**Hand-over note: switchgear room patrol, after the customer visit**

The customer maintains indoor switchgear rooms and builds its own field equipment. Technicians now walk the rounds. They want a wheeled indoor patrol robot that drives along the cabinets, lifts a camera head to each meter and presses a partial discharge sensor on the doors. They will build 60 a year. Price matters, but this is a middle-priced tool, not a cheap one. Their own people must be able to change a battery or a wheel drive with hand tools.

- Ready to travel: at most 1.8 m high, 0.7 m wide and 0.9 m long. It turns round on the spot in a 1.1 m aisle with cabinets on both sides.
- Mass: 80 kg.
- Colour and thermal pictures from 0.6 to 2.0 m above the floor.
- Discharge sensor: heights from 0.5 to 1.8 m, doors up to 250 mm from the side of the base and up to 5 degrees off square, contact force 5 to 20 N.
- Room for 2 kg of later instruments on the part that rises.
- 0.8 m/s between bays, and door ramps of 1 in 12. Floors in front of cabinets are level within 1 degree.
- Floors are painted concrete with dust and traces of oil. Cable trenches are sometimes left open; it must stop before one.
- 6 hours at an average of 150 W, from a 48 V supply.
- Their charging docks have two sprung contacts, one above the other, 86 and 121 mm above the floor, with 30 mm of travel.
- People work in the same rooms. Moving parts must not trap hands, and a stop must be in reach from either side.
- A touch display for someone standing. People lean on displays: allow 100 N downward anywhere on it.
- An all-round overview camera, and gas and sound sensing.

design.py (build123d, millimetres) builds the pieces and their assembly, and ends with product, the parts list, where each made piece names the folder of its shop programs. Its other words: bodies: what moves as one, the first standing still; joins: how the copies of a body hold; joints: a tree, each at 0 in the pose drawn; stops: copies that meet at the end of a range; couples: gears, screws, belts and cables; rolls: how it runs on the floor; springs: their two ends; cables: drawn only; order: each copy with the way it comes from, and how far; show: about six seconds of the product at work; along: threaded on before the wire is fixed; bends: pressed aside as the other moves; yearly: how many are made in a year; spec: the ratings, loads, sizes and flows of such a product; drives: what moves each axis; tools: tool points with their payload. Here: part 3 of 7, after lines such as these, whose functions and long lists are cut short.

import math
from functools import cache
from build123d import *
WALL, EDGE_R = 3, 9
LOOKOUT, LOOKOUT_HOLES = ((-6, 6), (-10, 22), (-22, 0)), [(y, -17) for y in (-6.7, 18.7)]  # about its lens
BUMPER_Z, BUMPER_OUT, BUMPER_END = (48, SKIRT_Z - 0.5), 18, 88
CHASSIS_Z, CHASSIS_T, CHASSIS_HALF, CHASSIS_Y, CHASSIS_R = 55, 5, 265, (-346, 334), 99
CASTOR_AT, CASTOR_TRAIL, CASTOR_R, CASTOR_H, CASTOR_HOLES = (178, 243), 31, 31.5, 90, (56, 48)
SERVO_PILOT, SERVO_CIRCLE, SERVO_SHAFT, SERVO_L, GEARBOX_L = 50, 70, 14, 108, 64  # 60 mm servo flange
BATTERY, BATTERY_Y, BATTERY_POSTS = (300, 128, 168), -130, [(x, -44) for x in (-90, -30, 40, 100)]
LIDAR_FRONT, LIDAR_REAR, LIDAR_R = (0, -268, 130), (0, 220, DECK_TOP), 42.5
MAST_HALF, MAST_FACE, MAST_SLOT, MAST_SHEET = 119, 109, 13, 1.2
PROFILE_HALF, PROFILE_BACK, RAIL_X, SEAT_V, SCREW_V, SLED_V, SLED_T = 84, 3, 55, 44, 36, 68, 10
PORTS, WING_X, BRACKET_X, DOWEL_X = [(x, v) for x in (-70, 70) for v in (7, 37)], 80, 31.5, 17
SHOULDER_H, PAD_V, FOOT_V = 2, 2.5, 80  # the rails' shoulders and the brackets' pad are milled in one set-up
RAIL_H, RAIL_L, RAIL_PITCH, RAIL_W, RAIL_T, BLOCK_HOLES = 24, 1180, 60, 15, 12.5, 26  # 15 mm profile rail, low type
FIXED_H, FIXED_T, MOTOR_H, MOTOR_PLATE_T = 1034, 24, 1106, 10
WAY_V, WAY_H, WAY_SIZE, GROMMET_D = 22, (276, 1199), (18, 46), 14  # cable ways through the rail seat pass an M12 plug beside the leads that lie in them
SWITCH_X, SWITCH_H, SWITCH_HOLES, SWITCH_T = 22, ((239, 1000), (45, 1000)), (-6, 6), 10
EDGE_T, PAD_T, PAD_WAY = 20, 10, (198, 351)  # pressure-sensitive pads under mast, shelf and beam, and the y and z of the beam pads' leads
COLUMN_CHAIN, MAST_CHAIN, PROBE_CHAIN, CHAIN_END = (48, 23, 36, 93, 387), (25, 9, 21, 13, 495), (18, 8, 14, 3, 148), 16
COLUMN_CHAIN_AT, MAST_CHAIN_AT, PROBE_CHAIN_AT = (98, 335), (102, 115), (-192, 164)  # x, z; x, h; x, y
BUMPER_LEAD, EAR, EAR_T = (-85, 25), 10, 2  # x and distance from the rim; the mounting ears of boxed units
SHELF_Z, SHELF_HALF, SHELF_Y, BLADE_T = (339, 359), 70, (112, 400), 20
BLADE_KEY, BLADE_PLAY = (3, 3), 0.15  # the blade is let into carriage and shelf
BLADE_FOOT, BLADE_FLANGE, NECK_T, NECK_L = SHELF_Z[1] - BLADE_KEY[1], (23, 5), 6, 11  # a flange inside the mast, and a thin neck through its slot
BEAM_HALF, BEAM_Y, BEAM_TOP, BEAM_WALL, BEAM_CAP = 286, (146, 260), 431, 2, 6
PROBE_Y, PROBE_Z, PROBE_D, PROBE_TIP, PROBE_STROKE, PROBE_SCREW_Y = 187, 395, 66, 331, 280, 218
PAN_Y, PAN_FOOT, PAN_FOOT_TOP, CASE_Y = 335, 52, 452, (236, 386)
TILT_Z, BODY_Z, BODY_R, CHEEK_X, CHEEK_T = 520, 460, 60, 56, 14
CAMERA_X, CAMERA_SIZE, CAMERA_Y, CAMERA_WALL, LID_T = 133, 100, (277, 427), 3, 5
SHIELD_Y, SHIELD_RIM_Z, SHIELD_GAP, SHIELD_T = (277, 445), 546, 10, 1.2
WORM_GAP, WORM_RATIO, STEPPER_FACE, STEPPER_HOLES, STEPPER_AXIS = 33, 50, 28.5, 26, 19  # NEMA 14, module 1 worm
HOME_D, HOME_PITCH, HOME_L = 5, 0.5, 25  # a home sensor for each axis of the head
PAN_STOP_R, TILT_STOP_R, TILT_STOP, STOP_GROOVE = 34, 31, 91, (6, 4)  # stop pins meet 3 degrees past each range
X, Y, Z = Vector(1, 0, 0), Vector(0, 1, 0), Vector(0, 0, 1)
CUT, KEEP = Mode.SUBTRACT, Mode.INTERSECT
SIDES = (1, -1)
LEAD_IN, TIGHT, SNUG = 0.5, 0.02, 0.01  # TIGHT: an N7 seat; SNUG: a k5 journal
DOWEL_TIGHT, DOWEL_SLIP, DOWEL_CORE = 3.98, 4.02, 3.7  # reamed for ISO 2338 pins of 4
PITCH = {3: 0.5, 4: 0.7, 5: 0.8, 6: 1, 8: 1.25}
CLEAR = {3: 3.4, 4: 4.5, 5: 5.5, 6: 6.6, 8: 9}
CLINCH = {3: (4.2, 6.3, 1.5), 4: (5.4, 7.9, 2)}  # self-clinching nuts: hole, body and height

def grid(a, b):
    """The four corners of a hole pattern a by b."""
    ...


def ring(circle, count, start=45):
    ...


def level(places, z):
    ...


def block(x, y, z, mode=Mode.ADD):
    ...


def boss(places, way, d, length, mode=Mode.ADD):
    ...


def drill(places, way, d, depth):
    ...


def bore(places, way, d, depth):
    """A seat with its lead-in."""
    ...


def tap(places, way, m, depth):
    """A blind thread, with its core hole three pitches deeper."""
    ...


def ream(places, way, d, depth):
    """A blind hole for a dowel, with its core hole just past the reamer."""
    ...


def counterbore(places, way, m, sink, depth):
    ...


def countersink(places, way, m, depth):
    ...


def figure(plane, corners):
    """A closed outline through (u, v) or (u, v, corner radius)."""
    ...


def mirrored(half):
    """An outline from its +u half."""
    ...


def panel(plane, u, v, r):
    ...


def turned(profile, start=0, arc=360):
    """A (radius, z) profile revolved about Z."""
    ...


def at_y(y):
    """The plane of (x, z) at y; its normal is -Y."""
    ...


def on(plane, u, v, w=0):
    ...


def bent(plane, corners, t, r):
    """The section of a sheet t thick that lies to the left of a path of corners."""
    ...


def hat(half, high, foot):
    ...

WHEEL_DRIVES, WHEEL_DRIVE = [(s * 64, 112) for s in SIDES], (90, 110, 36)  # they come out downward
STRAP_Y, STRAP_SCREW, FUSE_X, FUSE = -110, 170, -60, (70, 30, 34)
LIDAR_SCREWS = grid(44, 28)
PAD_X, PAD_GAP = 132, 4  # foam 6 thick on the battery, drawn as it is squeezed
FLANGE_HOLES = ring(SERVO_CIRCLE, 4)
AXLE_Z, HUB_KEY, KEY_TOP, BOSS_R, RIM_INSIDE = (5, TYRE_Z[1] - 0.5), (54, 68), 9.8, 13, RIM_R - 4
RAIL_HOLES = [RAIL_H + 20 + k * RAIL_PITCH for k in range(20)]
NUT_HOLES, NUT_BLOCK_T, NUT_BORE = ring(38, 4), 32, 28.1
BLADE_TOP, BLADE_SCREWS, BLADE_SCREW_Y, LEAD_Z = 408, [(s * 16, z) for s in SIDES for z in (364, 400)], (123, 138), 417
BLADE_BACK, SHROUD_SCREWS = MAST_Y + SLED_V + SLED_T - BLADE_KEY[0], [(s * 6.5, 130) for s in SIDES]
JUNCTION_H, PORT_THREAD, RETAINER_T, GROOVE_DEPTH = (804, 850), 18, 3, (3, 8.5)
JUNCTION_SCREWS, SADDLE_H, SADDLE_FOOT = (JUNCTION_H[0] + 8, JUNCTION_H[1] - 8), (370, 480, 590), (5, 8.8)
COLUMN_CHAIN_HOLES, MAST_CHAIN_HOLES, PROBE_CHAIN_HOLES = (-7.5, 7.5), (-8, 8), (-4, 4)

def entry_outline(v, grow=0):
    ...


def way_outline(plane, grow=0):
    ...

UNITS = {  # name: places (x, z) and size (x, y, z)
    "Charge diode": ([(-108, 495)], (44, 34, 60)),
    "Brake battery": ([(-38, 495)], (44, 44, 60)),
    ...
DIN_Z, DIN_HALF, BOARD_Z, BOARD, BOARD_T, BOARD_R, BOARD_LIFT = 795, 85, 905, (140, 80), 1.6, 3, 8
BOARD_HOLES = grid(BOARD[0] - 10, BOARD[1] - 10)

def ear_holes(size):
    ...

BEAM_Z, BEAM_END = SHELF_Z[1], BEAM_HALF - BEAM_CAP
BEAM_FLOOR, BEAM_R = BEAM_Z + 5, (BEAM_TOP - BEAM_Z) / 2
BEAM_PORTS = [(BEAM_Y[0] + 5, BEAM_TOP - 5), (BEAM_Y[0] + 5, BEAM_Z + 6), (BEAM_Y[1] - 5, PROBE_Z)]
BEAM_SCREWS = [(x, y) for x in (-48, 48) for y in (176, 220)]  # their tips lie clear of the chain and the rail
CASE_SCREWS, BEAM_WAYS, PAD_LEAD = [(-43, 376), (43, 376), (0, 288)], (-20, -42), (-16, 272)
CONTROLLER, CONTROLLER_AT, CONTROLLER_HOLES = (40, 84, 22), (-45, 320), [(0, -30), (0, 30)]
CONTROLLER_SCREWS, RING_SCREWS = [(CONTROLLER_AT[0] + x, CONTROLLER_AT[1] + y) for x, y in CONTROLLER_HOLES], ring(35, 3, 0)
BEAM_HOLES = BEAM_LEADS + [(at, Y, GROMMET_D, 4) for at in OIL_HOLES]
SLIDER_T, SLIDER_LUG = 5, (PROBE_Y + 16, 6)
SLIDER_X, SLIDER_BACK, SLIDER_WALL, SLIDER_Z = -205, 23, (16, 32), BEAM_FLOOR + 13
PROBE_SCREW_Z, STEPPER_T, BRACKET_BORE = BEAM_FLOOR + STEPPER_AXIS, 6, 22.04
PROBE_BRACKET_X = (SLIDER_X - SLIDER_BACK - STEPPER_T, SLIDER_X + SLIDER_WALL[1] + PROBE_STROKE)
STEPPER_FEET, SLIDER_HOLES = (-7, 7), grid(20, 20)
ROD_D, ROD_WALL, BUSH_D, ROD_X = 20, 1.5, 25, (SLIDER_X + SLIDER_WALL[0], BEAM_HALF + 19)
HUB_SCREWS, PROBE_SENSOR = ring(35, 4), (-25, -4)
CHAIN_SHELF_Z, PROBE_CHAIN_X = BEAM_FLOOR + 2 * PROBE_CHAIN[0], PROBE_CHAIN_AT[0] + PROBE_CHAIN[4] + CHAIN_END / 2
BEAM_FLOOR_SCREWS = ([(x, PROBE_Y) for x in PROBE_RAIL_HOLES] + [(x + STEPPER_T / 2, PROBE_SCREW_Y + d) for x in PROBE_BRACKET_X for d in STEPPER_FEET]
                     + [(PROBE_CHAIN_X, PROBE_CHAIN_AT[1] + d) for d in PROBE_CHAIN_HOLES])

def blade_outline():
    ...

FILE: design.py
def make_blade():
    half, neck = BLADE_FLANGE[0] - BLADE_PLAY / 2, BLADE_BACK + BLADE_FLANGE[1]
    with BuildPart() as blade:
        extrude(blade_outline(), half, both=True)
        for s in SIDES:
            block((s * (BLADE_T - BLADE_PLAY) / 2, s * 30), (neck, BEAM_Y[0]), (BLADE_FOOT, BLADE_TOP), CUT)
            block((s * NECK_T / 2, s * 30), (neck, neck + NECK_L), (BLADE_FOOT, BLADE_TOP), CUT)
        countersink([(x, neck, z) for x, z in BLADE_SCREWS], -Y, 5, BLADE_FLANGE[1])
        tap([(0, y, BLADE_FOOT) for y in BLADE_SCREW_Y], Z, 6, 16)
        tap(level(SHROUD_SCREWS, BLADE_TOP), -Z, 3, 8)
    return blade.part


def make_lead_shroud():
    """Stands on the blade, as thin as its neck, and leads the head's three cables through the mast's slot."""
    back, front, top = BLADE_BACK + BLADE_FLANGE[1] + 0.5, BEAM_Y[0] - 2, LEAD_Z + 6.5
    with BuildPart() as shroud:
        block((-NECK_T / 2, NECK_T / 2), (back, front), (BLADE_TOP, top))
        block((-BLADE_T / 2, BLADE_T / 2), (SHROUD_SCREWS[0][1] - 6, SHROUD_SCREWS[0][1] + 6), (BLADE_TOP, BLADE_TOP + 2))
        block((-1.8, 1.8), (back, front), (BLADE_TOP, top - 1.2), CUT)
        drill(level(SHROUD_SCREWS, BLADE_TOP), Z, CLEAR[3], 2)
    return shroud.part


def shelf_key():
    return panel(Plane.XY.offset(BEAM_Z), (-BLADE_T / 2, BLADE_T / 2), (SHELF_Y[0] - 12, BEAM_Y[0] + 5.5), 5.5)


def make_shelf():
    low, high = SHELF_Z
    with BuildPart() as shelf:
        extrude(panel(Plane.XY.offset(low), (-SHELF_HALF, SHELF_HALF), SHELF_Y, 8), high - low)
        extrude(panel(Plane.XY.offset(low), (6 - SHELF_HALF, SHELF_HALF - 6), (BEAM_Y[0] + 10, SHELF_Y[1] - 6), 9), 15, mode=CUT)
        extrude(shelf_key(), -BLADE_KEY[1], mode=CUT)
        counterbore([(0, y, low) for y in BLADE_SCREW_Y], Z, 6, 6.5, high - low)
        drill([(*p, high) for p in BEAM_SCREWS + CASE_SCREWS], -Z, CLEAR[5], 5)
        drill(level(CONTROLLER_SCREWS, high), -Z, CLEAR[4], 5)
        drill([(x, PAN_Y + y, high) for x, y in RING_SCREWS], -Z, 3, 5)
        drill([(*PAD_LEAD, high)], -Z, 10, 5)
        for s in SIDES:
            drill([(s * SHELF_HALF, PAD_WAY[0], PAD_WAY[1] - 2)], -s * X, 9, 6)
    return shelf.part


def beam_outline(x, inset=0):
    (back, front), r = BEAM_Y, BEAM_R - inset
    with BuildSketch(Plane.YZ.offset(x)) as section:
        add(figure(Plane.XY, [(front - BEAM_R, PROBE_Z + r), (back + inset, PROBE_Z + r, 2), (back + inset, PROBE_Z - r, 2), (front - BEAM_R, PROBE_Z - r)]))
        with Locations((front - BEAM_R, PROBE_Z)):
            Circle(r)
    return section.sketch


def beam_stock():
    with BuildPart() as room:
        extrude(beam_outline(-BEAM_END, BEAM_WALL), 2 * BEAM_END)
        block((-BEAM_END, BEAM_END), BEAM_Y, (BEAM_Z, BEAM_FLOOR), CUT)
        drill([(-BEAM_END, *p) for p in BEAM_PORTS], X, 8, 2 * BEAM_END)
    with BuildPart() as beam:
        extrude(beam_outline(-BEAM_END), 2 * BEAM_END)
        add(room.part, mode=CUT)
    return beam.part


def make_beam():
    with BuildPart() as beam:
        add(beam_stock())
        for s in SIDES:
            tap([(s * BEAM_END, *p) for p in BEAM_PORTS], -s * X, 3, 9)
        drill([(*p, BEAM_Z) for p in BEAM_SCREWS], Z, 5, 5)
        countersink(level(BEAM_FLOOR_SCREWS, BEAM_Z), Z, 3, 5)
        for at, way, d, deep in BEAM_HOLES:
            drill([at], way, d, deep)
    return beam.part


def make_beam_cap():
    with BuildPart() as cap:
        extrude(beam_outline(0), BEAM_CAP)
        countersink([(0, *p) for p in BEAM_PORTS], X, 3, BEAM_CAP)
    return cap.part


def make_probe_cap():
    with BuildPart() as cap:
        extrude(beam_outline(0), BEAM_CAP)
        countersink([(BEAM_CAP, *p) for p in BEAM_PORTS], -X, 3, BEAM_CAP)
        drill([(0, PROBE_Y, PROBE_Z)], X, BUSH_D, BEAM_CAP)
    return cap.part


BUSH_FIT, BUSH_BEAD, BUSH_NECK = BUSH_D + 0.04, BUSH_D + 0.8, BEAM_CAP + 0.2  # its bead springs out past the cap


def make_probe_bush():
    with BuildPart() as bush:
        turned([(10.6, -12), (16, -12), (16, 0), (BUSH_FIT / 2, 0), (BUSH_FIT / 2, BUSH_NECK), (BUSH_BEAD / 2, BUSH_NECK), (12.2, BEAM_CAP + 1.4), (10.1, BEAM_CAP + 1.4), (10.1, -11.5)])
    return bush.part


def slider_outline():
    (back, front), near, y, ear = SLIDER_WALL, PROBE_Y - 14, PROBE_SCREW_Y, PROBE_CHAIN_AT[1] - PROBE_CHAIN[2] / 2
    return figure(Plane.XY.offset(SLIDER_Z), [(-SLIDER_BACK, near), (back, near, 4.5), (back, ear), (front, ear), (front, y + 13), (back, y + 13), (back, y - 16, 4.5), (-SLIDER_BACK, y - 16)])


def make_slider():
    (back, front), near, y = SLIDER_WALL, PROBE_Y - 14, PROBE_SCREW_Y
    with BuildPart() as slider:
        extrude(slider_outline(), -SLIDER_LUG[1])
        block((-SLIDER_BACK, front), (BEAM_Y[0], SLIDER_LUG[0]), (BEAM_Z, SLIDER_Z), CUT)
        extrude(slider_outline(), SLIDER_T)
        block((back, front), (near, y + 13), (SLIDER_Z, PROBE_Z + 14))
        block((back, front), (PROBE_CHAIN_AT[1] - PROBE_CHAIN[2] / 2, near), (SLIDER_Z, CHAIN_SHELF_Z))
        tap([((back + front) / 2, PROBE_CHAIN_AT[1] + d, CHAIN_SHELF_Z) for d in PROBE_CHAIN_HOLES], -Z, 3, 8)
        drill([(u, PROBE_Y + v, SLIDER_Z) for u, v in SLIDER_HOLES], Z, CLEAR[3], SLIDER_T)
        bore([(front, PROBE_Y, PROBE_Z)], -X, ROD_D + 0.05, front - back)
        drill([(back, y, PROBE_SCREW_Z)], X, 10.3, front - back)
        drill([(back, y, PROBE_SCREW_Z + s * 8) for s in SIDES], X, 3, front - back)
    return slider.part


ROD_WAY = (29, 10)  # place and size of the hole for the sensor's lead


def make_probe_rod():
    with BuildPart() as rod:
        add(sleeve(ROD_D - 2 * ROD_WALL, ROD_D, 0, ROD_X[1] - ROD_X[0]))
        drill([(-ROD_D / 2, 0, ROD_WAY[0])], X, ROD_WAY[1], ROD_D / 2)
    return rod.part


PROBE_CUP, SENSOR_D = (BEAM_HALF + 2, PROBE_TIP - 2), 54
# The head floats on a collar: a spring holds it square, and lets it give and lie flat on the door with 9 to 14 N. Places from its back
CUP_WALL, CUP_BORE, COLLAR_T, COLLAR_SET, SENSOR_SEAT, SENSOR_SET, HEAD_GIVE, HEAD_SWING = 3, 40, 6, 14, 28, 34, 6, 9
HEAD_SPRING_D, HEAD_SPRING_WIRE, HEAD_SPRING_COILS, HEAD_SPRING_FREE, HEAD_SPRING_L = 36, 1.7, 2.5, 29.5, SENSOR_SEAT - CUP_WALL - COLLAR_T


def make_probe_head():
    r, long, seat = PROBE_D / 2, PROBE_CUP[1] - PROBE_CUP[0], SENSOR_D / 2 + 0.05
    with BuildPart() as head:
        turned([(13, 0), (r - 1, 0), (r, 1), (r, long - 2), (r - 2, long), (seat + LEAD_IN, long), (seat, long - LEAD_IN), (seat, SENSOR_SEAT), (CUP_BORE / 2, SENSOR_SEAT), (CUP_BORE / 2, CUP_WALL), (13, CUP_WALL)])
        drill([(0, -r, COLLAR_SET)], Y, CLEAR[4], r - 10)  # for the key
        for way in (X, Y):
            drill([Z * SENSOR_SET - way * r], way, 4, 10)
    return head.part


def make_probe_collar():
    """Its crowned rim lets the head swing; its hub is the stop for the sensor."""
    r, bore_r, top = CUP_BORE / 2 - 0.1, ROD_D / 2 + 0.025, SENSOR_SEAT - CUP_WALL - HEAD_GIVE
    with BuildPart() as collar:
        turned([(bore_r + LEAD_IN, 0), (r - 0.4, 0), (r, 2.3), (r, COLLAR_T - 2.3), (r - 0.4, COLLAR_T), (15, COLLAR_T), (15, top - 1), (14, top), (bore_r, top), (bore_r, LEAD_IN)])
        drill([(0, -15, COLLAR_SET - CUP_WALL)], Y, 3, 8)
    return collar.part


def make_probe_spring():
    return sleeve(HEAD_SPRING_D - 2 * HEAD_SPRING_WIRE, HEAD_SPRING_D, 0, HEAD_SPRING_L)


def make_stepper_bracket():
    """Z is the motor's axis; it stands on its -Y edge. The bore takes a NEMA 14 pilot or a 608 bearing, the ear the home sensor."""
    x, y = PROBE_SENSOR
    ear = [(-17.5, y + 5, 4.5), (x - 5, y + 5, 2), (x - 5, y - 5, 2), (-17.5, y - 5, 4.5)]
    with BuildPart() as bracket:
        extrude(figure(Plane.XY, [(17.5, -STEPPER_AXIS, 2), (17.5, 17.5, 2), (-17.5, 17.5, 2), *ear, (-17.5, -STEPPER_AXIS, 2)]), STEPPER_T)
        bore([(0, 0, STEPPER_T)], -Z, BRACKET_BORE, STEPPER_T)
        drill(level(grid(STEPPER_HOLES, STEPPER_HOLES), 0), Z, CLEAR[3], STEPPER_T)
        drill([(x, y, 0)], Z, HOME_D, STEPPER_T)
        tap([(d, -STEPPER_AXIS, STEPPER_T / 2) for d in STEPPER_FEET], Y, 3, 6)
    return bracket.part


# ---- Pan and tilt
SENSOR_Z, SENSOR_SCREW = 391, 22
PAN_SEAT = BEAM_TOP + 3
PAN_WORM_Z, TILT_WORM_X, FLOOR_T = BEAM_TOP - STEPPER_AXIS, 37, 8
STEPPER_Y = PAN_Y - STEPPER_FACE
PAN_HOLES, CHEEK_SCREWS, CHEEK_DOWELS, HOOD_SCREWS = ring(38, 4), (-40, 40), (-20, 20), (-25, 0)
HEAD_JUNCTION, HEAD_JUNCTION_X, HEAD_JUNCTION_HOLES = (20, 100, 8), -38, [(0, -45), (0, 45)]
HOOD_PLUG_X, HOOD_PLUG_D, HOOD_WAY = 18, 72, 60  # a rubber plug
FLOOR_END = BODY_R - 2.7
# The worms' housings, along the motor's axis from its face
HOUSING_L, WORM_BEARINGS, HOUSING_SCREWS, HOUSING_DOWELS, HOUSING_ROW = 53, (7, 45), (6, 47), (18, 35), 5
WORM_SEAT = 19.04  # the bearing at the motor is set in retaining compound


def make_pan_case():
    back, front = CASE_Y
    with BuildPart() as case:
        extrude(figure(Plane.XY.offset(BEAM_Z), mirrored([(SHELF_HALF, back), (SHELF_HALF, front, 4)])), BEAM_TOP - BEAM_Z)
        block((WALL - SHELF_HALF, SHELF_HALF - WALL), (back, front - WALL), (BEAM_Z, BEAM_TOP - WALL), CUT)
        block((-PAN_FOOT - 0.5, PAN_FOOT + 0.5), (STEPPER_Y - 29, PAN_Y + PAN_STOP_R + 6), (BEAM_Z, BEAM_TOP), CUT)
        boss([(*p, BEAM_Z) for p in CASE_SCREWS], Z, 15, BEAM_TOP - BEAM_Z)
        block((-3, 3), (STEPPER_Y - 36, CASE_SCREWS[2][1]), (BEAM_TOP - 12, BEAM_TOP))
        extrude(beam_outline(-80, -0.4), 160, mode=CUT)
        block((-80, 80), (back, back + 4), (BEAM_Z, BEAM_TOP), CUT)
        drill([(*p, BEAM_Z) for p in CASE_SCREWS], Z, CLEAR[5], BEAM_TOP - BEAM_Z)
        drill([(s * SENSOR_SCREW, front, SENSOR_Z) for s in SIDES], -Y, CLEAR[4], WALL)
        drill([(0, front, SENSOR_Z - 20)], -Y, 12, WALL)
    return case.part


def make_worm_housing():
    """Carries the worm between two 6800 bearings, so that its thrust passes by the motor's. The wheel lies toward +Y; it is dowelled by its -X face (pan) or its -Y face (tilt)."""
    with BuildPart() as housing:
        hollow = [(17.5, 22), (10.5, 15), (0, 15, 6.5)]
        wall = [(y, STEPPER_FACE - z, *r) for y, z, *r in hollow] + [(y, STEPPER_FACE + z, *r) for y, z, *r in hollow[::-1]]
        extrude(figure(Plane.YZ.offset(-STEPPER_AXIS), [(-STEPPER_AXIS, 0), (17.5, 0), *wall, (17.5, HOUSING_L), (-STEPPER_AXIS, HOUSING_L)]), STEPPER_AXIS + 17.5)
        bore([(0, 0, 0)], Z, BRACKET_BORE, 2.5)
        drill([(0, 0, 0)], Z, WORM_SEAT, WORM_BEARINGS[1] + BEARINGS["6800"][3])
        drill([(0, 0, 0)], Z, 16, HOUSING_L)
        counterbore(level(grid(STEPPER_HOLES, STEPPER_HOLES), HOUSING_L), -Z, 3, HOUSING_L - STEPPER_T, HOUSING_L)
        for p, way in (((-STEPPER_AXIS, -HOUSING_ROW), X), ((HOUSING_ROW, -STEPPER_AXIS), Y)):
            tap([(*p, z) for z in HOUSING_SCREWS], way, 4, 7)
            ream([(*p, z) for z in HOUSING_DOWELS], way, DOWEL_TIGHT, 6.5)
    return housing.part


def make_pan_foot():
    row = WORM_GAP + HOUSING_ROW
    with BuildPart() as foot:
        extrude(panel(Plane.XY.offset(BEAM_TOP), (-PAN_FOOT - 2, PAN_FOOT + 2), (STEPPER_Y - 32, CASE_Y[1] - 1), 5), PAN_FOOT_TOP - BEAM_TOP)
        drill([(0, PAN_Y, BEAM_TOP)], Z, 28.5, 3)
        bore([(0, PAN_Y, PAN_FOOT_TOP)], -Z, 32 - TIGHT, PAN_FOOT_TOP - PAN_SEAT)  # two 6804 bearings and a seal
        for x, y in (((-48, -22), (STEPPER_Y - 26, 366)), ((10, 48), (STEPPER_Y - 26, STEPPER_Y - 2))):
            extrude(panel(Plane.XY.offset(BEAM_TOP), x, y, 7), PAN_FOOT_TOP - BEAM_TOP - 4, mode=CUT)
        tap(level(CASE_SCREWS, BEAM_TOP), Z, 5, 14)
        counterbore([(row, STEPPER_Y + z, PAN_FOOT_TOP) for z in HOUSING_SCREWS], -Z, 4, 7, PAN_FOOT_TOP - BEAM_TOP)
        ream([(row, STEPPER_Y + z, BEAM_TOP) for z in HOUSING_DOWELS], Z, DOWEL_SLIP, 5)
        ream([(0, PAN_Y - PAN_STOP_R, PAN_FOOT_TOP)], -Z, DOWEL_TIGHT, 6)
        drill([(0, PAN_Y + PAN_STOP_R, BEAM_TOP)], Z, HOME_D, PAN_FOOT_TOP - BEAM_TOP)  # the home sensor sees the turning stop pin
    return foot.part


PAN_SHAFT_Z, SHAFT_D, SHAFT_BORE, FLAT, FLAT_W, PAN_FLAT = PAN_WORM_Z - 7, 20, 13, 9.4, 8, PAN_WORM_Z + 11


def make_pan_shaft():
    """Hollow, for the cables of the tilt motor and the cameras."""
    seat = PAN_SEAT + 14
    with BuildPart() as shaft:
        turned([(SHAFT_BORE / 2, PAN_SHAFT_Z), (9.5, PAN_SHAFT_Z), (10 + SNUG / 2, PAN_SHAFT_Z + 0.5), (10 + SNUG / 2, seat), (12, seat), (12, PAN_FOOT_TOP + 1), (29, PAN_FOOT_TOP + 1), (29, BODY_Z), (SHAFT_BORE / 2, BODY_Z)])
        block((-12, -FLAT), (-10, 10), (PAN_FLAT - FLAT_W / 2, PAN_FLAT + FLAT_W / 2), CUT)
        drill([(*p, BODY_Z) for p in PAN_HOLES], -Z, 4, 7)
    return shaft.part


def make_body_floor():
    with BuildPart() as floor:
        block((-CHEEK_X, CHEEK_X), (-FLOOR_END, FLOOR_END), (0, FLOOR_T))
        drill([(0, 0, 0)], Z, 20, FLOOR_T)
        drill([(*p, 0) for p in PAN_HOLES], Z, CLEAR[4], FLOOR_T)
        countersink([(TILT_WORM_X + HOUSING_ROW, STEPPER_FACE - z, 0) for z in HOUSING_SCREWS], Z, 4, FLOOR_T)
        drill([(TILT_WORM_X + HOUSING_ROW, STEPPER_FACE - z, 0) for z in HOUSING_DOWELS], Z, DOWEL_SLIP, FLOOR_T)
        drill([(0, PAN_STOP_R, 0)], Z, DOWEL_TIGHT, FLOOR_T)
        for s in SIDES:
            tap([(s * CHEEK_X, y, FLOOR_T / 2) for y in CHEEK_SCREWS], -s * X, 4, 10)
            ream([(s * CHEEK_X, y, FLOOR_T / 2) for y in CHEEK_DOWELS], -s * X, DOWEL_TIGHT, 8)
        drill([(HEAD_JUNCTION_X + x, y, 0) for x, y in HEAD_JUNCTION_HOLES], Z, 3, FLOOR_T)
        tap([(x, -FLOOR_END, FLOOR_T / 2) for x in HOOD_SCREWS], Y, 3, 8)
    return floor.part


def body_outline(plane, inset=0):
    """About the tilt axis."""
    with BuildSketch(plane) as side:
        Circle(BODY_R - inset)
        Rectangle(2 * (BODY_R - inset), TILT_Z - BODY_Z + 3, align=(Align.CENTER, Align.MAX))
    return side.sketch


def make_cheek():
    with BuildPart() as cheek:
        extrude(body_outline(Plane.XY), CHEEK_T)
        drill([(0, 0, 0)], Z, 28.5, 3)
        bore([(0, 0, CHEEK_T)], -Z, 32 - TIGHT, CHEEK_T - 3)  # 6804 bearing and a seal
        for u, v in (((-36, 36), (22, 44)), ((22, 52), (-46, 16)), ((-52, -22), (-46, 16))):
            extrude(panel(Plane.XY, u, v, 8), CHEEK_T - 3, mode=CUT)
        counterbore([(y, BODY_Z - TILT_Z + FLOOR_T / 2, CHEEK_T) for y in CHEEK_SCREWS], -Z, 4, 4.5, CHEEK_T)
        drill([(y, BODY_Z - TILT_Z + FLOOR_T / 2, 0) for y in CHEEK_DOWELS], Z, DOWEL_SLIP, CHEEK_T)  # reamed with the bearing's seat: they set the worm's centres
        ream([(0, -TILT_STOP_R, CHEEK_T)], -Z, DOWEL_TIGHT, 7.5)
        drill([(TILT_STOP_R, 0, CHEEK_T)], -Z, HOME_D, 3)  # the home sensor sees the end of the hub's groove
    return cheek.part


def make_hood():
    with BuildPart() as hood:
        extrude(body_outline(Plane.YZ), CHEEK_X - 0.3, both=True)
        boss([(HOOD_PLUG_X, -BODY_R - 0.5, 0)], Y, HOOD_PLUG_D, 20)
        drill([(HOOD_PLUG_X, -BODY_R - 0.5, 0)], Y, HOOD_WAY, 20)
        extrude(body_outline(Plane.YZ, BODY_R - FLOOR_END), CHEEK_X, both=True, mode=CUT)
        drill([(x, -BODY_R, BODY_Z - TILT_Z + FLOOR_T / 2) for x in HOOD_SCREWS], Y, CLEAR[3], 3)
    return hood.part


HUB_X = CAMERA_X - CAMERA_SIZE / 2
HUB_NOSE, HUB_SET = CHEEK_X + CHEEK_T - 4, CHEEK_X + CHEEK_T + 5
TILT_FLATS = (-HUB_SET, TILT_WORM_X + 11, HUB_SET)


SHAFT_COLLAR, SHAFT_STOP, SHAFT_GAP, SHAFT_BRIDGE = 32, TILT_WORM_X - 5, 22, 4  # the middle is cut away but for a bridge, which clears the leads at any tilt


def make_tilt_shaft():
    """Along Z, with its flats and its open side toward +Y. The worm wheel stops on its collar."""
    r = SHAFT_COLLAR / 2
    half = [(SHAFT_BORE / 2, HUB_X), (9.5, HUB_X), (10, HUB_X - 0.5), (10, SHAFT_STOP), (r - 0.5, SHAFT_STOP), (r, SHAFT_STOP - 0.5)]
    with BuildPart() as shaft:
        turned(half + [(u, -z) for u, z in half[::-1]])
        for z in TILT_FLATS:
            block((-10, 10), (FLAT, 12), (z - FLAT_W / 2, z + FLAT_W / 2), CUT)
        block((-r, r), (-SHAFT_BRIDGE, r), (-SHAFT_GAP, SHAFT_GAP), CUT)
    return shaft.part


def stop_groove():
    """In the hub's inner face, for the cheek's stop pin."""
    with BuildSketch(Plane.XY.offset(CHEEK_X + CHEEK_T + 1)) as groove:
        SlotArc(Edge.make_circle(TILT_STOP_R, start_angle=-90 - TILT_STOP, end_angle=TILT_STOP - 90), STOP_GROOVE[0])
    return groove.sketch


def make_camera_hub():
    disc = CHEEK_X + CHEEK_T + 1
    with BuildPart() as hub:
        turned([(10.01, HUB_NOSE), (11.5, HUB_NOSE), (12, HUB_NOSE + 0.5), (12, disc), (38, disc), (38, disc + 8), (24, disc + 8), (24, HUB_X), (10.01, HUB_X)])
        countersink([(*p, disc) for p in HUB_SCREWS], Z, 3, HUB_X - disc)
        extrude(stop_groove(), STOP_GROOVE[1], mode=CUT)
        drill([(0, 38, HUB_SET)], -Y, 4.5, 16)
        drill([(0, 38, HUB_SET)], -Y, 4, 30)
    return hub.part


# ---- Cameras, about the middle of the housing at the tilt axis
TUBE_Y = (CAMERA_Y[0] + LID_T - PAN_Y, CAMERA_Y[1] - LID_T - PAN_Y)
LID_SCREW_Y, MODULE_SCREW_Y, LENS_DROP = (TUBE_Y[0] + 8, TUBE_Y[1] - 8), (-10, 40), 5
HALF, CAMERA_R = CAMERA_SIZE / 2, 9


def camera_tube(s):
    back, front = TUBE_Y
    with BuildPart() as tube:
        extrude(panel(at_y(front), (-HALF, HALF), (-HALF, HALF), CAMERA_R), front - back)
        extrude(panel(at_y(front), (CAMERA_WALL - HALF, HALF - CAMERA_WALL), (CAMERA_WALL - HALF, HALF - CAMERA_WALL), CAMERA_R - CAMERA_WALL), front - back, mode=CUT)
        drill([(0, y, -HALF) for y in LID_SCREW_Y], Z, CLEAR[3], CAMERA_SIZE)
        drill([(0, y, -HALF) for y in MODULE_SCREW_Y], Z, CLEAR[4], CAMERA_WALL)
        drill([(-s * HALF, *p) for p in HUB_SCREWS], s * X, 3, CAMERA_WALL)
        drill([(-s * HALF, 0, 0)], s * X, 14, CAMERA_WALL)
    return tube.part


def make_thermal_housing():
    return camera_tube(1)


def make_zoom_housing():
    return camera_tube(-1)


def camera_lid(window):
    """Its spigot points to -Z."""
    inner = HALF - CAMERA_WALL - 0.2
    with BuildPart() as lid:
        extrude(panel(Plane.XY, (-HALF, HALF), (-HALF, HALF), CAMERA_R), LID_T)
        fillet(lid.faces().sort_by(Axis.Z)[-1].edges(), 3)
        extrude(panel(Plane.XY, (-inner, inner), (-inner, inner), 6), -14)
        extrude(panel(Plane.XY.offset(2), (2.5 - inner, inner - 2.5), (2.5 - inner, inner - 2.5), 4), -16, mode=CUT)
        for s in SIDES:
            block((-6, 6), (s * (inner - 11), s * (inner + 0.15)), (-14, 2))
            drill([(0, s * (inner + 1), -8)], -s * Y, 2.3, 13)
        if window:
            drill([(0, -LENS_DROP, 0)], Z, window - 6, LID_T)
            drill([(0, -LENS_DROP, LID_T)], -Z, window + 0.3, 1.5)
    return lid.part


WINDOW_D = 40


def make_front_lid():
    return camera_lid(WINDOW_D)


def make_rear_lid():
    return camera_lid(0)


SHIELD_TOP, SHIELD_LOW = HALF + SHIELD_GAP + SHIELD_T, SHIELD_RIM_Z - TILT_Z
SHIELD_PATH, SHIELD_R = [(HALF + 3, SHIELD_LOW), (HALF + 3, SHIELD_TOP), (-HALF - 3, SHIELD_TOP), (-HALF - 3, SHIELD_LOW)], 10


def make_sun_shield():
    with BuildPart() as shield:
        extrude(bent(at_y(SHIELD_Y[1] - PAN_Y), SHIELD_PATH, SHIELD_T, SHIELD_R), SHIELD_Y[1] - SHIELD_Y[0])
        drill([(0, y, SHIELD_TOP) for y in LID_SCREW_Y], -Z, CLEAR[3], SHIELD_T)
    return shield.part


def make_interface_board():
    w, h = BOARD
    with BuildPart() as board:
        extrude(panel(Plane.XY, (-w / 2, w / 2), (-h / 2, h / 2), BOARD_R), BOARD_T)
        drill([(*p, 0) for p in BOARD_HOLES], Z, 3.2, BOARD_T)
    return board.part


# ---- Standard parts
def sleeve(bore, d, low, high):
    with BuildPart() as part:
        boss([(0, 0, low)], Z, d, high - low)
        if bore:
            drill([(0, 0, low)], Z, bore, high - low)
    return part.part


def stepped(*steps, bore=0):
    """A round unit from (diameter, from z, to z) steps."""
    with BuildPart() as part:
        for d, low, high in steps:
            boss([(0, 0, low)], Z, d, high - low)
        if bore:
            drill([(0, 0, -2000)], Z, bore, 4000)
    return part.part


def socket_head(top, across, depth):
    with BuildSketch(Plane.XY.offset(top)) as key:
        RegularPolygon(across / 2, 6, major_radius=False)
    extrude(key.sketch, -depth, mode=CUT)


@cache
def screw(kind, m, length):
    """ISO 4762, 7380, 10642, 4026 or a tapping screw; the shank points to -Z."""
    r, tip = m / 2, [(0, -length), (0.39 * m, -length), (m / 2, 0.12 * m - length)]
    with BuildPart() as part:
        if kind == "ISO4762":
            head = {3: 2.75, 4: 3.5, 5: 4.25, 6: 5, 8: 6.5}[m]
            turned(tip + [(r, 0), (head, 0), (head, 0.9 * m), (0.9 * head, m), (0, m)])
            socket_head(m, 0.8 * m, 0.55 * m)
        elif kind == "ISO7380":
            head = 0.95 * m if m < 6 else 0.875 * m
            turned(tip + [(r, 0), (head, 0), (head, 0.08 * m), (0.7 * head, 0.55 * m, 0.6 * m), (0, 0.55 * m)])
            socket_head(0.55 * m, 0.62 * m, 0.33 * m)
        elif kind == "ISO10642":
            turned(tip + [(r, -0.62 * m), (1.12 * m, 0), (0, 0)])
            socket_head(0, 0.62 * m, 0.44 * m)
        elif kind == "ISO4026":
            turned(tip + [(r, 0), (0, 0)])
            socket_head(0, 0.5 * m, 0.39 * min(length, 6))
        else:
            turned([(0, -length), (0.1 * m, -length), (r, 0.8 * m - length), (r, 0), (0.95 * m, 0), (0.95 * m, 0.83 * m, 0.35 * m), (0, 0.83 * m)])
            for a, b in ((0.45 * m, 0.1 * m), (0.1 * m, 0.45 * m)):
                block((-a, a), (-b, b), (0.35 * m, m), CUT)
    return part.part


def hex_nut(m, across, high):
    with BuildPart() as nut:
        with BuildSketch():
            RegularPolygon(across / 2, 6, major_radius=False)
            Circle(m / 2, mode=CUT)
        extrude(amount=high)
    return nut.part


def lock_nut(m):
    """ISO 10511, with a nylon insert."""
    across, hexagon, high = {4: (7, 3.2, 5), 6: (10, 5.2, 7)}[m]
    with BuildPart() as nut:
        add(hex_nut(m, across, hexagon))
        add(sleeve(m, 0.9 * across, hexagon, high))
    return nut.part


def clinch_nut(m):
    hole, body, high = CLINCH[m]
    return stepped((body, 0, high), (hole, -0.9, 0), bore=m)

BEARINGS = {"6004": (20, 27, 42, 12), "6804": (20, 23.8, 32, 7), "6000": (10, 15.1, 26, 8), "7001": (12, 17.1, 28, 8), "608": (8, 12.2, 22, 7), "6800": (10, 12.9, 19, 5)}


def inner_ring(name):
    bore, race, _, wide = BEARINGS[name]
    return sleeve(bore, race, 0, wide)


def outer_ring(name):
    _, race, d, wide = BEARINGS[name]
    return sleeve(race + 0.6, d, 0, wide)


def open_ring(bore, d, t, gap):
    with BuildPart() as clip:
        add(sleeve(bore, d, 0, t))
        block((-gap / 2, gap / 2), (0, d), (0, t), CUT)
    return clip.part


def parallel_key():
    with BuildPart() as key:
        extrude(panel(at_y(9.5), (-2.49, 2.49), (HUB_KEY[0] + 0.05, HUB_KEY[1] - 0.05), 2.48), 5)
    return key.part


def female(m, places, way, depth):
    return [{"male": False, "d": m, "pitch": PITCH[m], "from": tuple(p), "to": tuple(Vector(p) + way * depth)} for p in places]


def thread(male, d, pitch, low, high):
    return [{"male": male, "d": d, "pitch": pitch, "from": (0, 0, low), "to": (0, 0, high)}]


def square(size, low, high, r=3):
    extrude(panel(Plane.XY.offset(low), (-size / 2, size / 2), (-size / 2, size / 2), r), high - low)


ENCODER_L, SERVO_FLANGE, SERVO_PLUG = 24, 7, (-10, 38, -94)
SERVO_GLAND = (WAY_V + 1 - SCREW_V, 35, -94)  # the lift servos have a fixed lead, which leaves in line with the upper way and is plugged at its far end


def servo_rotor():
    return stepped((SERVO_SHAFT, 6 - SERVO_L, 30), (30, -58, -12), (40, -76, -70))


def servo_case():
    """Stator and brake; the shaft points to +Z."""
    with BuildPart() as case:
        square(60, ENCODER_L - SERVO_L, 0)
        drill([(1.08 * x, 1.08 * y, -SERVO_FLANGE) for x, y in FLANGE_HOLES], -Z, 17, SERVO_L)
        boss([(0, 0, 0)], Z, SERVO_PILOT - 0.03, 3)
        drill([(*p, 0) for p in FLANGE_HOLES], -Z, CLEAR[5], SERVO_FLANGE)
        add(stepped((SERVO_SHAFT + 0.1, -SERVO_L, 30), (31, -58.1, -11.9), (41, -76.5, -69.5)), mode=CUT)
    return case.part


def servo_encoder(outlet, d):
    with BuildPart() as cap:
        square(60, -SERVO_L, ENCODER_L - SERVO_L)
        drill([(1.08 * x, 1.08 * y, 0) for x, y in FLANGE_HOLES], -Z, 17, SERVO_L)
        drill([(0, 0, 5 - SERVO_L)], Z, SERVO_SHAFT + 1, SERVO_L)
        boss([outlet], -Y, d, 9)  # keyed socket or gland
    return cap.part


GEARBOX_THREADS = female(5, [(*p, 0) for p in FLANGE_HOLES], -Z, 10) + female(5, [(*p, -GEARBOX_L) for p in FLANGE_HOLES], Z, 12)


def gearbox_case():
    with BuildPart() as case:
        square(60, -10, 0)
        square(60, -GEARBOX_L, 12 - GEARBOX_L)
        add(stepped((58, -GEARBOX_L, 0), (SERVO_PILOT - 0.03, 0, 3)))
        add(stepped((SERVO_PILOT, -GEARBOX_L, 3.5 - GEARBOX_L), (24.1, -GEARBOX_L, -27), (44.1, -27.6, -4.9), (SERVO_SHAFT + 0.1, -5, 3)), mode=CUT)
        for t in GEARBOX_THREADS:
            drill([t["from"]], Vector(t["to"]) - Vector(t["from"]), 5, abs(t["to"][2] - t["from"][2]))
    return case.part


def gearbox_input():
    with BuildPart() as sun:
        boss([(0, 0, 4 - GEARBOX_L)], Z, 24, GEARBOX_L - 32)
        drill([(0, 0, 4 - GEARBOX_L)], Z, SERVO_SHAFT, 27)
    return sun.part


def gearbox_output():
    with BuildPart() as carrier:
        add(stepped((44, -27.5, -5), (SERVO_SHAFT - 0.02, -5, 24)))
        extrude(panel(at_y(9), (-2.49, 2.49), (8, 22), 2.48), 5)
    return carrier.part


CASTOR_PLATE = 3


def castor_plate():
    with BuildPart() as plate:
        extrude(panel(Plane.XY.offset(CASTOR_H), (-36, 36), (-32, 32), 6), -CASTOR_PLATE)
        add(stepped((12, CASTOR_H - 16, CASTOR_H), (22, CASTOR_H - 19, CASTOR_H - 16)))
        drill([(*p, CASTOR_H) for p in grid(*CASTOR_HOLES)], -Z, CLEAR[6], CASTOR_PLATE)
    return plate.part


def castor_fork():
    with BuildPart() as fork:
        boss([(0, 0, 66)], Z, 58, CASTOR_H - CASTOR_PLATE - 66.05)
        extrude(figure(Plane.YZ, [(22, 68), (-40, 68), (-CASTOR_TRAIL - 16, 18, 12), (-CASTOR_TRAIL + 14, 18, 10)]), 6.9, both=True)
        add(stepped((12.1, CASTOR_H - 16, CASTOR_H), (22.1, CASTOR_H - 19.05, CASTOR_H - 15.95)), mode=CUT)
        drill([(-10, -CASTOR_TRAIL, CASTOR_R)], X, 10.1, 20)
    return fork.part


def castor_wheels():
    with BuildPart() as wheels:
        half = [(5, 7), (CASTOR_R, 7, 5), (CASTOR_R, 30, 7), (20, 30), (18, 27), (0, 27)]
        turned(half + [(c[0], -c[1], *c[2:]) for c in half[::-1]])
    return wheels.part


def bumper():
    """Half of the rim; it lies about the middle of the chassis plate, toward +Y."""
    half, long, (low, high) = CHASSIS_HALF, (CHASSIS_Y[1] - CHASSIS_Y[0]) / 2, BUMPER_Z
    rim = lambda z, out: panel(Plane.XY.offset(z), (-half - out, half + out), (-long - out, long + out), CHASSIS_R + out)
    with BuildPart() as edge:
        extrude(rim(low, BUMPER_OUT), high - low)
        fillet(edge.edges().filter_by(Axis.Z, reverse=True), 7)
        extrude(rim(CHASSIS_Z, 0), 20, mode=CUT)
        extrude(rim(low, -5), 20, mode=CUT)
        block((-300, 300), (-400, BUMPER_END + 8), (0, 100), CUT)
    return edge.part


PLUGS = {"Main fuse": 2, "Charge diode": 5, "Brake battery": 3, "Contactor": 5, "Lift drive": 7, "Converter 24 V": 2, "Converter 12 V": 2, "Computer": 10, "Router": 7, "Wheel drive": 4,
         "Inclinometer": 1, "Safety relay": 22, "Terminal block": 10, "Fuse block": 7, "Control fuse": 2, "Head controller": 12, "Head junction": 5}
OTHER_UNITS = {"Safety relay": (45, 110, 90), "Terminal block": (60, 90, 44), "Fuse block": (36, 80, 44), "Control fuse": (20, 60, 44),
               "Wheel drive": WHEEL_DRIVE, "Main fuse": FUSE, "Head controller": CONTROLLER, "Head junction": HEAD_JUNCTION}
ON_RAIL = {"Safety relay": -60, "Fuse block": -18, "Terminal block": 31, "Control fuse": 72}  # x


def unit_size(name):
    if name in UNITS:
        w, t, h = UNITS[name][1]
        return w, h, t
    return OTHER_UNITS[name]


def plug_places(name):
    (_, h, t), n = unit_size(name), PLUGS[name]
    return [(10 * (-1) ** k * (n > 10), (k - (n - 1) / 2) * min((h - 6) / n, 16), t + 4) for k in range(n)]


def keyed_sockets(places):
    for x, y, z in places:
        block((x - 8, x + 8), (y - 4, y + 4), (z - 4, z))
        block((x + 8, x + 9.5), (y - 1.5, y + 1.5), (z - 4, z))


def case_unit(name, fins=0):
    """A boxed unit that lies on z = 0."""
    w, h, t = unit_size(name)
    extrude(panel(Plane.XY, (-w / 2, w / 2), (-h / 2, h / 2), 3), t)
    for x in (s * (16 + 8 * k) for s in SIDES for k in range(fins)):
        block((x - 2, x + 2), (-h / 2, h / 2), (t - 6, t), CUT)
    keyed_sockets(plug_places(name))


def eared_unit(name, fins=0):
    """Screwed on from the front, by two ears."""
    size = unit_size(name)
    with BuildPart() as unit:
        case_unit(name, fins)
        extrude(panel(Plane.XY, (-size[0] / 2 - EAR, size[0] / 2 + EAR), (-10, 10), 2), EAR_T)
        drill(level(ear_holes(size), 0), Z, CLEAR[4], EAR_T)
    return unit.part


def head_controller():
    with BuildPart() as unit:
        case_unit("Head controller")
        drill(level(CONTROLLER_HOLES, 0), Z, 4, 9)
    return unit.part


def head_junction():
    with BuildPart() as unit:
        case_unit("Head junction")
        drill(level(HEAD_JUNCTION_HOLES, 0), Z, CLEAR[3], HEAD_JUNCTION[2])
    return unit.part


def battery():
    w, d, h = BATTERY
    with BuildPart() as pack:
        extrude(panel(Plane.XY, (-w / 2, w / 2), (-d / 2, d / 2), 8), h)
        boss([(*p, h) for p in BATTERY_POSTS], Z, 20, 12)
        extrude(bent(at_y(-6), [(x, h + z) for x, z in hat(55, 9, 20)], 2, 3), 22)
    return pack.part


def foam_pad():
    with BuildPart() as pad:
        block((-15, 15), (-15, 15), (0, PAD_GAP))
    return pad.part


def ring_lug():
    with BuildPart() as lug:
        boss([(0, 0, 0)], Z, 9, 1)
        block((0, 20), (-2.5, 2.5), (0, 1))
        boss([(11, 0, 2.5)], X, 5.2, 9)
        drill([(0, 0, 0)], Z, 4.3, 1)
    return lug.part


LIDAR_SOCKETS = [Plane(origin=(s * 48, 25, 10), z_dir=s * X) for s in SIDES]  # M12; they point sideways, clear of the battery's way
PLUG_SIZES = {12: (15, 42, 8), 8: (10, 33, 6)}  # IEC 61076-2 round plugs: across the ring, length, and how far the ring screws on


def round_plug(m):
    """Moulded on its lead; Z starts at the socket's face."""
    d, long, grip = PLUG_SIZES[m]
    with BuildPart() as plug:
        add(stepped((d, -grip, 4), (d - 2, 4, long - grip)))
        drill([(0, 0, 0)], -Z, m, grip)
    return plug.part


def socket_threads(m, faces):
    return [{"male": True, "d": m, "pitch": 1, "from": tuple(face.origin), "to": tuple(on(face, 0, 0, -PLUG_SIZES[m][2]))} for face in faces]


def lidar():
    with BuildPart() as scanner:
        turned([(0, 0), (LIDAR_R, 0), (LIDAR_R, 24), (41, 24), (35, 83, 3), (0, 83)])
        for face in LIDAR_SOCKETS:
            boss([face.origin], -face.z_dir, 12, 28)
        drill([(*p, 0) for p in LIDAR_SCREWS], Z, 4, 10)
    return scanner.part


def look_ahead_sensor():
    """It looks along Z."""
    with BuildPart() as sensor:
        block(*LOOKOUT)
        drill([(LOOKOUT[0][0], *p) for p in LOOKOUT_HOLES], X, 3.2, 12)
    return sensor.part


def din_rail():
    """EN 60715, 35 x 7.5."""
    with BuildPart() as rail:
        extrude(figure(Plane.YZ, mirrored([(13.5, 0), (13.5, 6.5), (17.5, 6.5), (17.5, 7.5), (12.5, 7.5), (12.5, 1)])), DIN_HALF, both=True)
        drill([(s * (DIN_HALF - 10), 0, 0) for s in SIDES], Z, CLEAR[4], 1)
    return rail.part


def din_unit(name):
    wide, high, deep = unit_size(name)
    with BuildPart() as unit:
        block((-wide / 2, wide / 2), (-high / 2, high / 2), (4, deep))
        keyed_sockets(plug_places(name))
        extrude(figure(Plane.YZ, mirrored([(16, 0), (16, 6.5), (17.5, 6.5), (17.5, 7.5)])), wide, both=True, mode=CUT)
    return unit.part


def rail_section(play):
    r = RAIL_W / 2 + play
    return figure(Plane.XY, mirrored([(r, -play), (r, 5.5), (r - 1.5, 7), (r - 1.5, 8), (r, 9.5), (r, RAIL_T + play)]))


def lift_rail():
    with BuildPart() as rail:
        extrude(rail_section(0), RAIL_L)
        drill([(0, RAIL_T, h - RAIL_H) for h in RAIL_HOLES], -Y, CLEAR[4], RAIL_T)
        drill([(0, RAIL_T, h - RAIL_H) for h in RAIL_HOLES], -Y, 7.5, 5.3)
    return rail.part


BLOCK_THREADS = [(x, SLED_V - SEAT_V, h) for x, h in grid(BLOCK_HOLES, BLOCK_HOLES)]


def lift_block():
    with BuildPart() as runner:
        block((-17, 17), (4.5, SLED_V - SEAT_V), (-20, 20))
        block((-16.5, 16.5), (4.5, SLED_V - SEAT_V - 1), (-28.5, 28.5))
        extrude(rail_section(0.04), 30, both=True, mode=CUT)
        drill(BLOCK_THREADS, -Y, 4, 6)
    return runner.part


LOCK_H = FIXED_H + FIXED_T


def ball_screw():
    return stepped((10 + SNUG, 4, 12), (14.5, 12, 16), (16, 16, LOCK_H - 16), (12, LOCK_H - 16, LOCK_H + 9), (10, LOCK_H + 9, LOCK_H + 26))


def ball_nut():
    with BuildPart() as nut:
        add(stepped((48, -10, 0), (28, 0, NUT_BLOCK_T - 1), bore=16.1))
        block((-30, 30), (-20, 20), (-10, 40), KEEP)
        drill([(*p, 0) for p in NUT_HOLES], -Z, CLEAR[5], 10)
    return nut.part


def jaw_coupling():
    with BuildPart() as coupling:
        add(stepped((30, 0, 12), (27, 12, 22), (30, 22, 34)))
        drill([(0, 0, 0)], Z, 10, 15.5)
        drill([(0, 0, 34)], -Z, SERVO_SHAFT, 17.5)
    return coupling.part


def grommet(d, long):
    return stepped((d + 3, 0, 1.5), (d + 0.4, -long, 0), bore=d - 3)


def way_grommet():
    with BuildPart() as edging:
        extrude(way_outline(Plane.XY, 1), 1.5)
        extrude(way_outline(Plane.XY, 0.2), -20)
        extrude(way_outline(Plane.XY, -1.5), 20, both=True, mode=CUT)
    return edging.part


def entry_grommet():
    with BuildPart() as edging:
        extrude(entry_outline(0, 1.5), 1.5)
        extrude(entry_outline(PROFILE_BACK, 0.2), PROFILE_BACK)
        extrude(entry_outline(PROFILE_BACK, -1.5), PROFILE_BACK + 1.5, mode=CUT)
    return edging.part


def dowel(long):
    with BuildPart() as pin:
        turned([(0, 0), (1.6, 0), (2, 0.4), (2, long - 0.4), (1.6, long), (0, long)])
    return pin.part


def chain_band(r, high, wide, moving, fixed, mode=Mode.ADD):
    """A U about the origin's Y, with its moving leg on the Z axis."""
    half = high / 2
    with BuildSketch(at_y(wide / 2)) as band:
        with Locations((r, 0)):
            Circle(r + half)
            Circle(r - half, mode=CUT)
            Rectangle(3 * r, 2 * r, align=(Align.CENTER, Align.MIN), mode=CUT)
        for x, long in ((0, moving), (2 * r, fixed)):
            with Locations((x, 0)):
                Rectangle(high, long, align=(Align.CENTER, Align.MIN))
    extrude(band.sketch, wide, mode=mode)


def end_holes(chain, holes, x, z):
    """Where the screws of a chain's end go in, and which way: through the side of a large chain, through the floor of a small one."""
    _, high, wide, _, _ = chain
    if chain is COLUMN_CHAIN:
        return [(x + u, -wide / 2, z + CHAIN_END / 2) for u in holes], Y, wide
    return [(x - high / 2, u, z + CHAIN_END / 2) for u in holes], X, high


def end_link(chain, holes, x, z, d):
    _, high, wide, _, _ = chain
    clear = holes[1] - d / 2 - 0.5
    across, along = (clear, wide / 2 - 3) if chain is COLUMN_CHAIN else (high / 2 - 1.5, clear)
    block((x - high / 2, x + high / 2), (-wide / 2, wide / 2), (z, z + CHAIN_END))
    block((x - across, x + across), (-along, along), (z, z + CHAIN_END), CUT)
    places, way, long = end_holes(chain, holes, x, z)
    drill(places, way, d, long)


def drag_chain(chain, holes, m):
    """As it lies at rest, with its fixed end; its links are drawn as one band"""
    r, high, wide, moving, fixed = chain
    with BuildPart() as links:
        chain_band(r, high, wide, moving - 0.1, fixed)
        chain_band(r, high - 3, wide - 6, moving, fixed, CUT)
        end_link(chain, holes, 2 * r, fixed, m)
    return links.part


def chain_end(chain, holes, d):
    with BuildPart() as end:
        end_link(chain, holes, 0, chain[3], d)
    return end.part


def chain_threads(chain, holes, m, fixed):
    return female(m, *end_holes(chain, holes, *((2 * chain[0], chain[4]) if fixed else (0, chain[3]))))


def standoff():
    with BuildPart() as post:
        add(hex_nut(4, 7, FOOT_V))
        boss([(0, 0, 12)], Z, 5, FOOT_V - 24)
    return post.part


def safety_pad(x, y, t):
    """Hangs under z = 0."""
    with BuildPart() as pad:
        extrude(panel(Plane.XY, x, y, 6), -t)
        fillet(pad.faces().sort_by(Axis.Z)[0].edges(), 4)
    return pad.part


def shelf_pad():
    """Covers the shelf's whole underside, with holes for the key."""
    with BuildPart() as pad:
        add(safety_pad((-SHELF_HALF, SHELF_HALF), SHELF_Y, PAD_T))
        drill(level([(0, y) for y in BLADE_SCREW_Y] + CASE_SCREWS, 0), -Z, 11, PAD_T)
    return pad.part


BEAM_PAD_L = BEAM_HALF - SHELF_HALF - 1


def beam_pad():
    """Follows the beam's underside and its round front, from the shelf to its end."""
    with BuildPart() as pad:
        extrude(beam_outline(-BEAM_PAD_L / 2, -PAD_T), BEAM_PAD_L)
        extrude(beam_outline(-BEAM_PAD_L / 2), BEAM_PAD_L, mode=CUT)
        block((-BEAM_PAD_L, BEAM_PAD_L), (BEAM_Y[0] + 2, BEAM_Y[1]), (0, BEAM_Z + PAD_T), KEEP)
    return pad.part


def limit_switch():
    with BuildPart() as switch:
        extrude(panel(Plane.XY, (-9, 9), (-8, 22), 2), SWITCH_T)
        drill([(x, 0, 0) for x in SWITCH_HOLES], Z, 3.2, SWITCH_T)
        for x in SWITCH_HOLES:
            block((x / 2, 2 * x), (-9, 3), (SWITCH_T - 3, SWITCH_T), CUT)
    return switch.part


# Under the box: the column chain's four leads, the lower switch and the pad. On top: the servo, the upper switch and the mast chain's three leads
JUNCTION_BELOW = {12: [(86, 14), (86, 34), (106, 14), (106, 34)], 8: [(86, 51), (106, 51)]}
JUNCTION_ABOVE = {12: [(108, 44)], 8: [(108, 22), (92, 12), (92, 27), (92, 42)]}
JUNCTION_SOCKETS = {m: [Plane(origin=(*p, h + s * 9), z_dir=s * Z) for s, h, side in zip((-1, 1), JUNCTION_H, (JUNCTION_BELOW, JUNCTION_ABOVE)) for p in side[m]] for m in PLUG_SIZES}
RISERS = [(80, 27), (80, 33), (86, 27), (86, 33), (80, 39), (86, 39)]  # the leads up to the box, clear of the chain


def junction_box():
    with BuildPart() as box:
        block((WING_X - 4, MAST_HALF - 3), (5, 56), JUNCTION_H)
        for m, faces in JUNCTION_SOCKETS.items():
            for face in faces:
                boss([face.origin], -face.z_dir, m, 9)
        drill([(WING_X, 5, h) for h in JUNCTION_SCREWS], Y, CLEAR[4], 51)
        drill([(WING_X, 10.8, h) for h in JUNCTION_SCREWS], Y, 9, 50)
    return box.part


def wire_saddle():
    """About its screw; the leads snap in through its mouth."""
    (x0, v0), (x1, v1) = ((x - WING_X + room, v + room) for (x, v), room in ((RISERS[0], -3.2), (RISERS[-1], 3.2)))
    with BuildPart() as saddle:
        block((x0 - 1, x1 + 1), SADDLE_FOOT, (-6, 12))
        block((x0 - 1, x1 + 1), (SADDLE_FOOT[0], v1 + 1.2), (6, 12))
        extrude(panel(Plane.XY, (x0, x1), (v0, v1), 2), 12, mode=CUT)
        block((x0 + 5, x1 - 5), (v1 - 1, v1 + 2), (6, 12), CUT)
        drill([(0, 0, 0)], Y, CLEAR[4], SADDLE_FOOT[1])
    return saddle.part


STEPPER_L, STEPPER_PLUG, STEPPER_THREADS = 28, (0, 21.5, -20), [(*p, 0) for p in grid(STEPPER_HOLES, STEPPER_HOLES)]


def stepper_case():
    with BuildPart() as case:
        square(35, -STEPPER_L, 0, 4)
        boss([(0, 0, 0)], Z, 21.95, 2)
        block((-7, 7), (17, STEPPER_PLUG[1]), (STEPPER_PLUG[2] - 3, STEPPER_PLUG[2] + 3))  # keyed socket
        add(stepped((8.1, -24.1, 2), (20.5, -20.1, -4.9)), mode=CUT)
        drill(STEPPER_THREADS, -Z, 3, 5)
    return case.part


def stepper_rotor():
    with BuildPart() as rotor:
        add(stepped((8, -24, 2), (20, -20, -5), (5, 2, 24)))
        block((-3, 3), (2, 3), (4, 24), CUT)
    return rotor.part


def probe_lead_screw():
    journal = PROBE_BRACKET_X[1] - PROBE_BRACKET_X[0]
    return stepped((8, -24, journal), (7.97, journal, journal + 7), (20, -20, -5))


def probe_nut():
    with BuildPart() as nut:
        add(stepped((22, -3.5, 0), (10.2, 0, 11.5), bore=8.1))
        drill([(0, s * 8, 0) for s in SIDES], -Z, CLEAR[3], 3.5)
    return nut.part


def worm():
    """The motor's flatted shaft slides in its bore, and takes no thrust."""
    near, far = WORM_BEARINGS
    with BuildPart() as part:
        add(stepped((10 + SNUG, near - 2, far + 5), (12.5, near + 5, far), (16, STEPPER_FACE - 11, STEPPER_FACE + 11)))
        drill([(0, 0, 0)], Z, 5.02, 26)
        block((-2, 2), (2.01, 3), (near - 2, 26))
    return part.part


RING_H = PAN_SHAFT_Z - BEAM_Z - 4


def slip_ring_case():
    with BuildPart() as case:
        add(stepped((44, 0, 2.5), (22, 0, RING_H)))
        add(stepped((8.1, 10, RING_H), (16.1, 11.9, 30.1)), mode=CUT)
        drill(level(RING_SCREWS, 0), Z, CLEAR[3], 2.5)
    return case.part


def slip_ring_rotor():
    return stepped((8, 10.5, RING_H + 4), (16, 12, 30), (SHAFT_BORE + 0.3, RING_H + 4, RING_H + 12))


def worm_wheel():
    with BuildPart() as wheel:
        add(stepped((WORM_RATIO - 0.2, -5, 5), (32, 5, 17), (23.8, 17, 22), bore=20.02))
        drill([(0, 16, 11)], -Y, 4, 16)
    return wheel.part
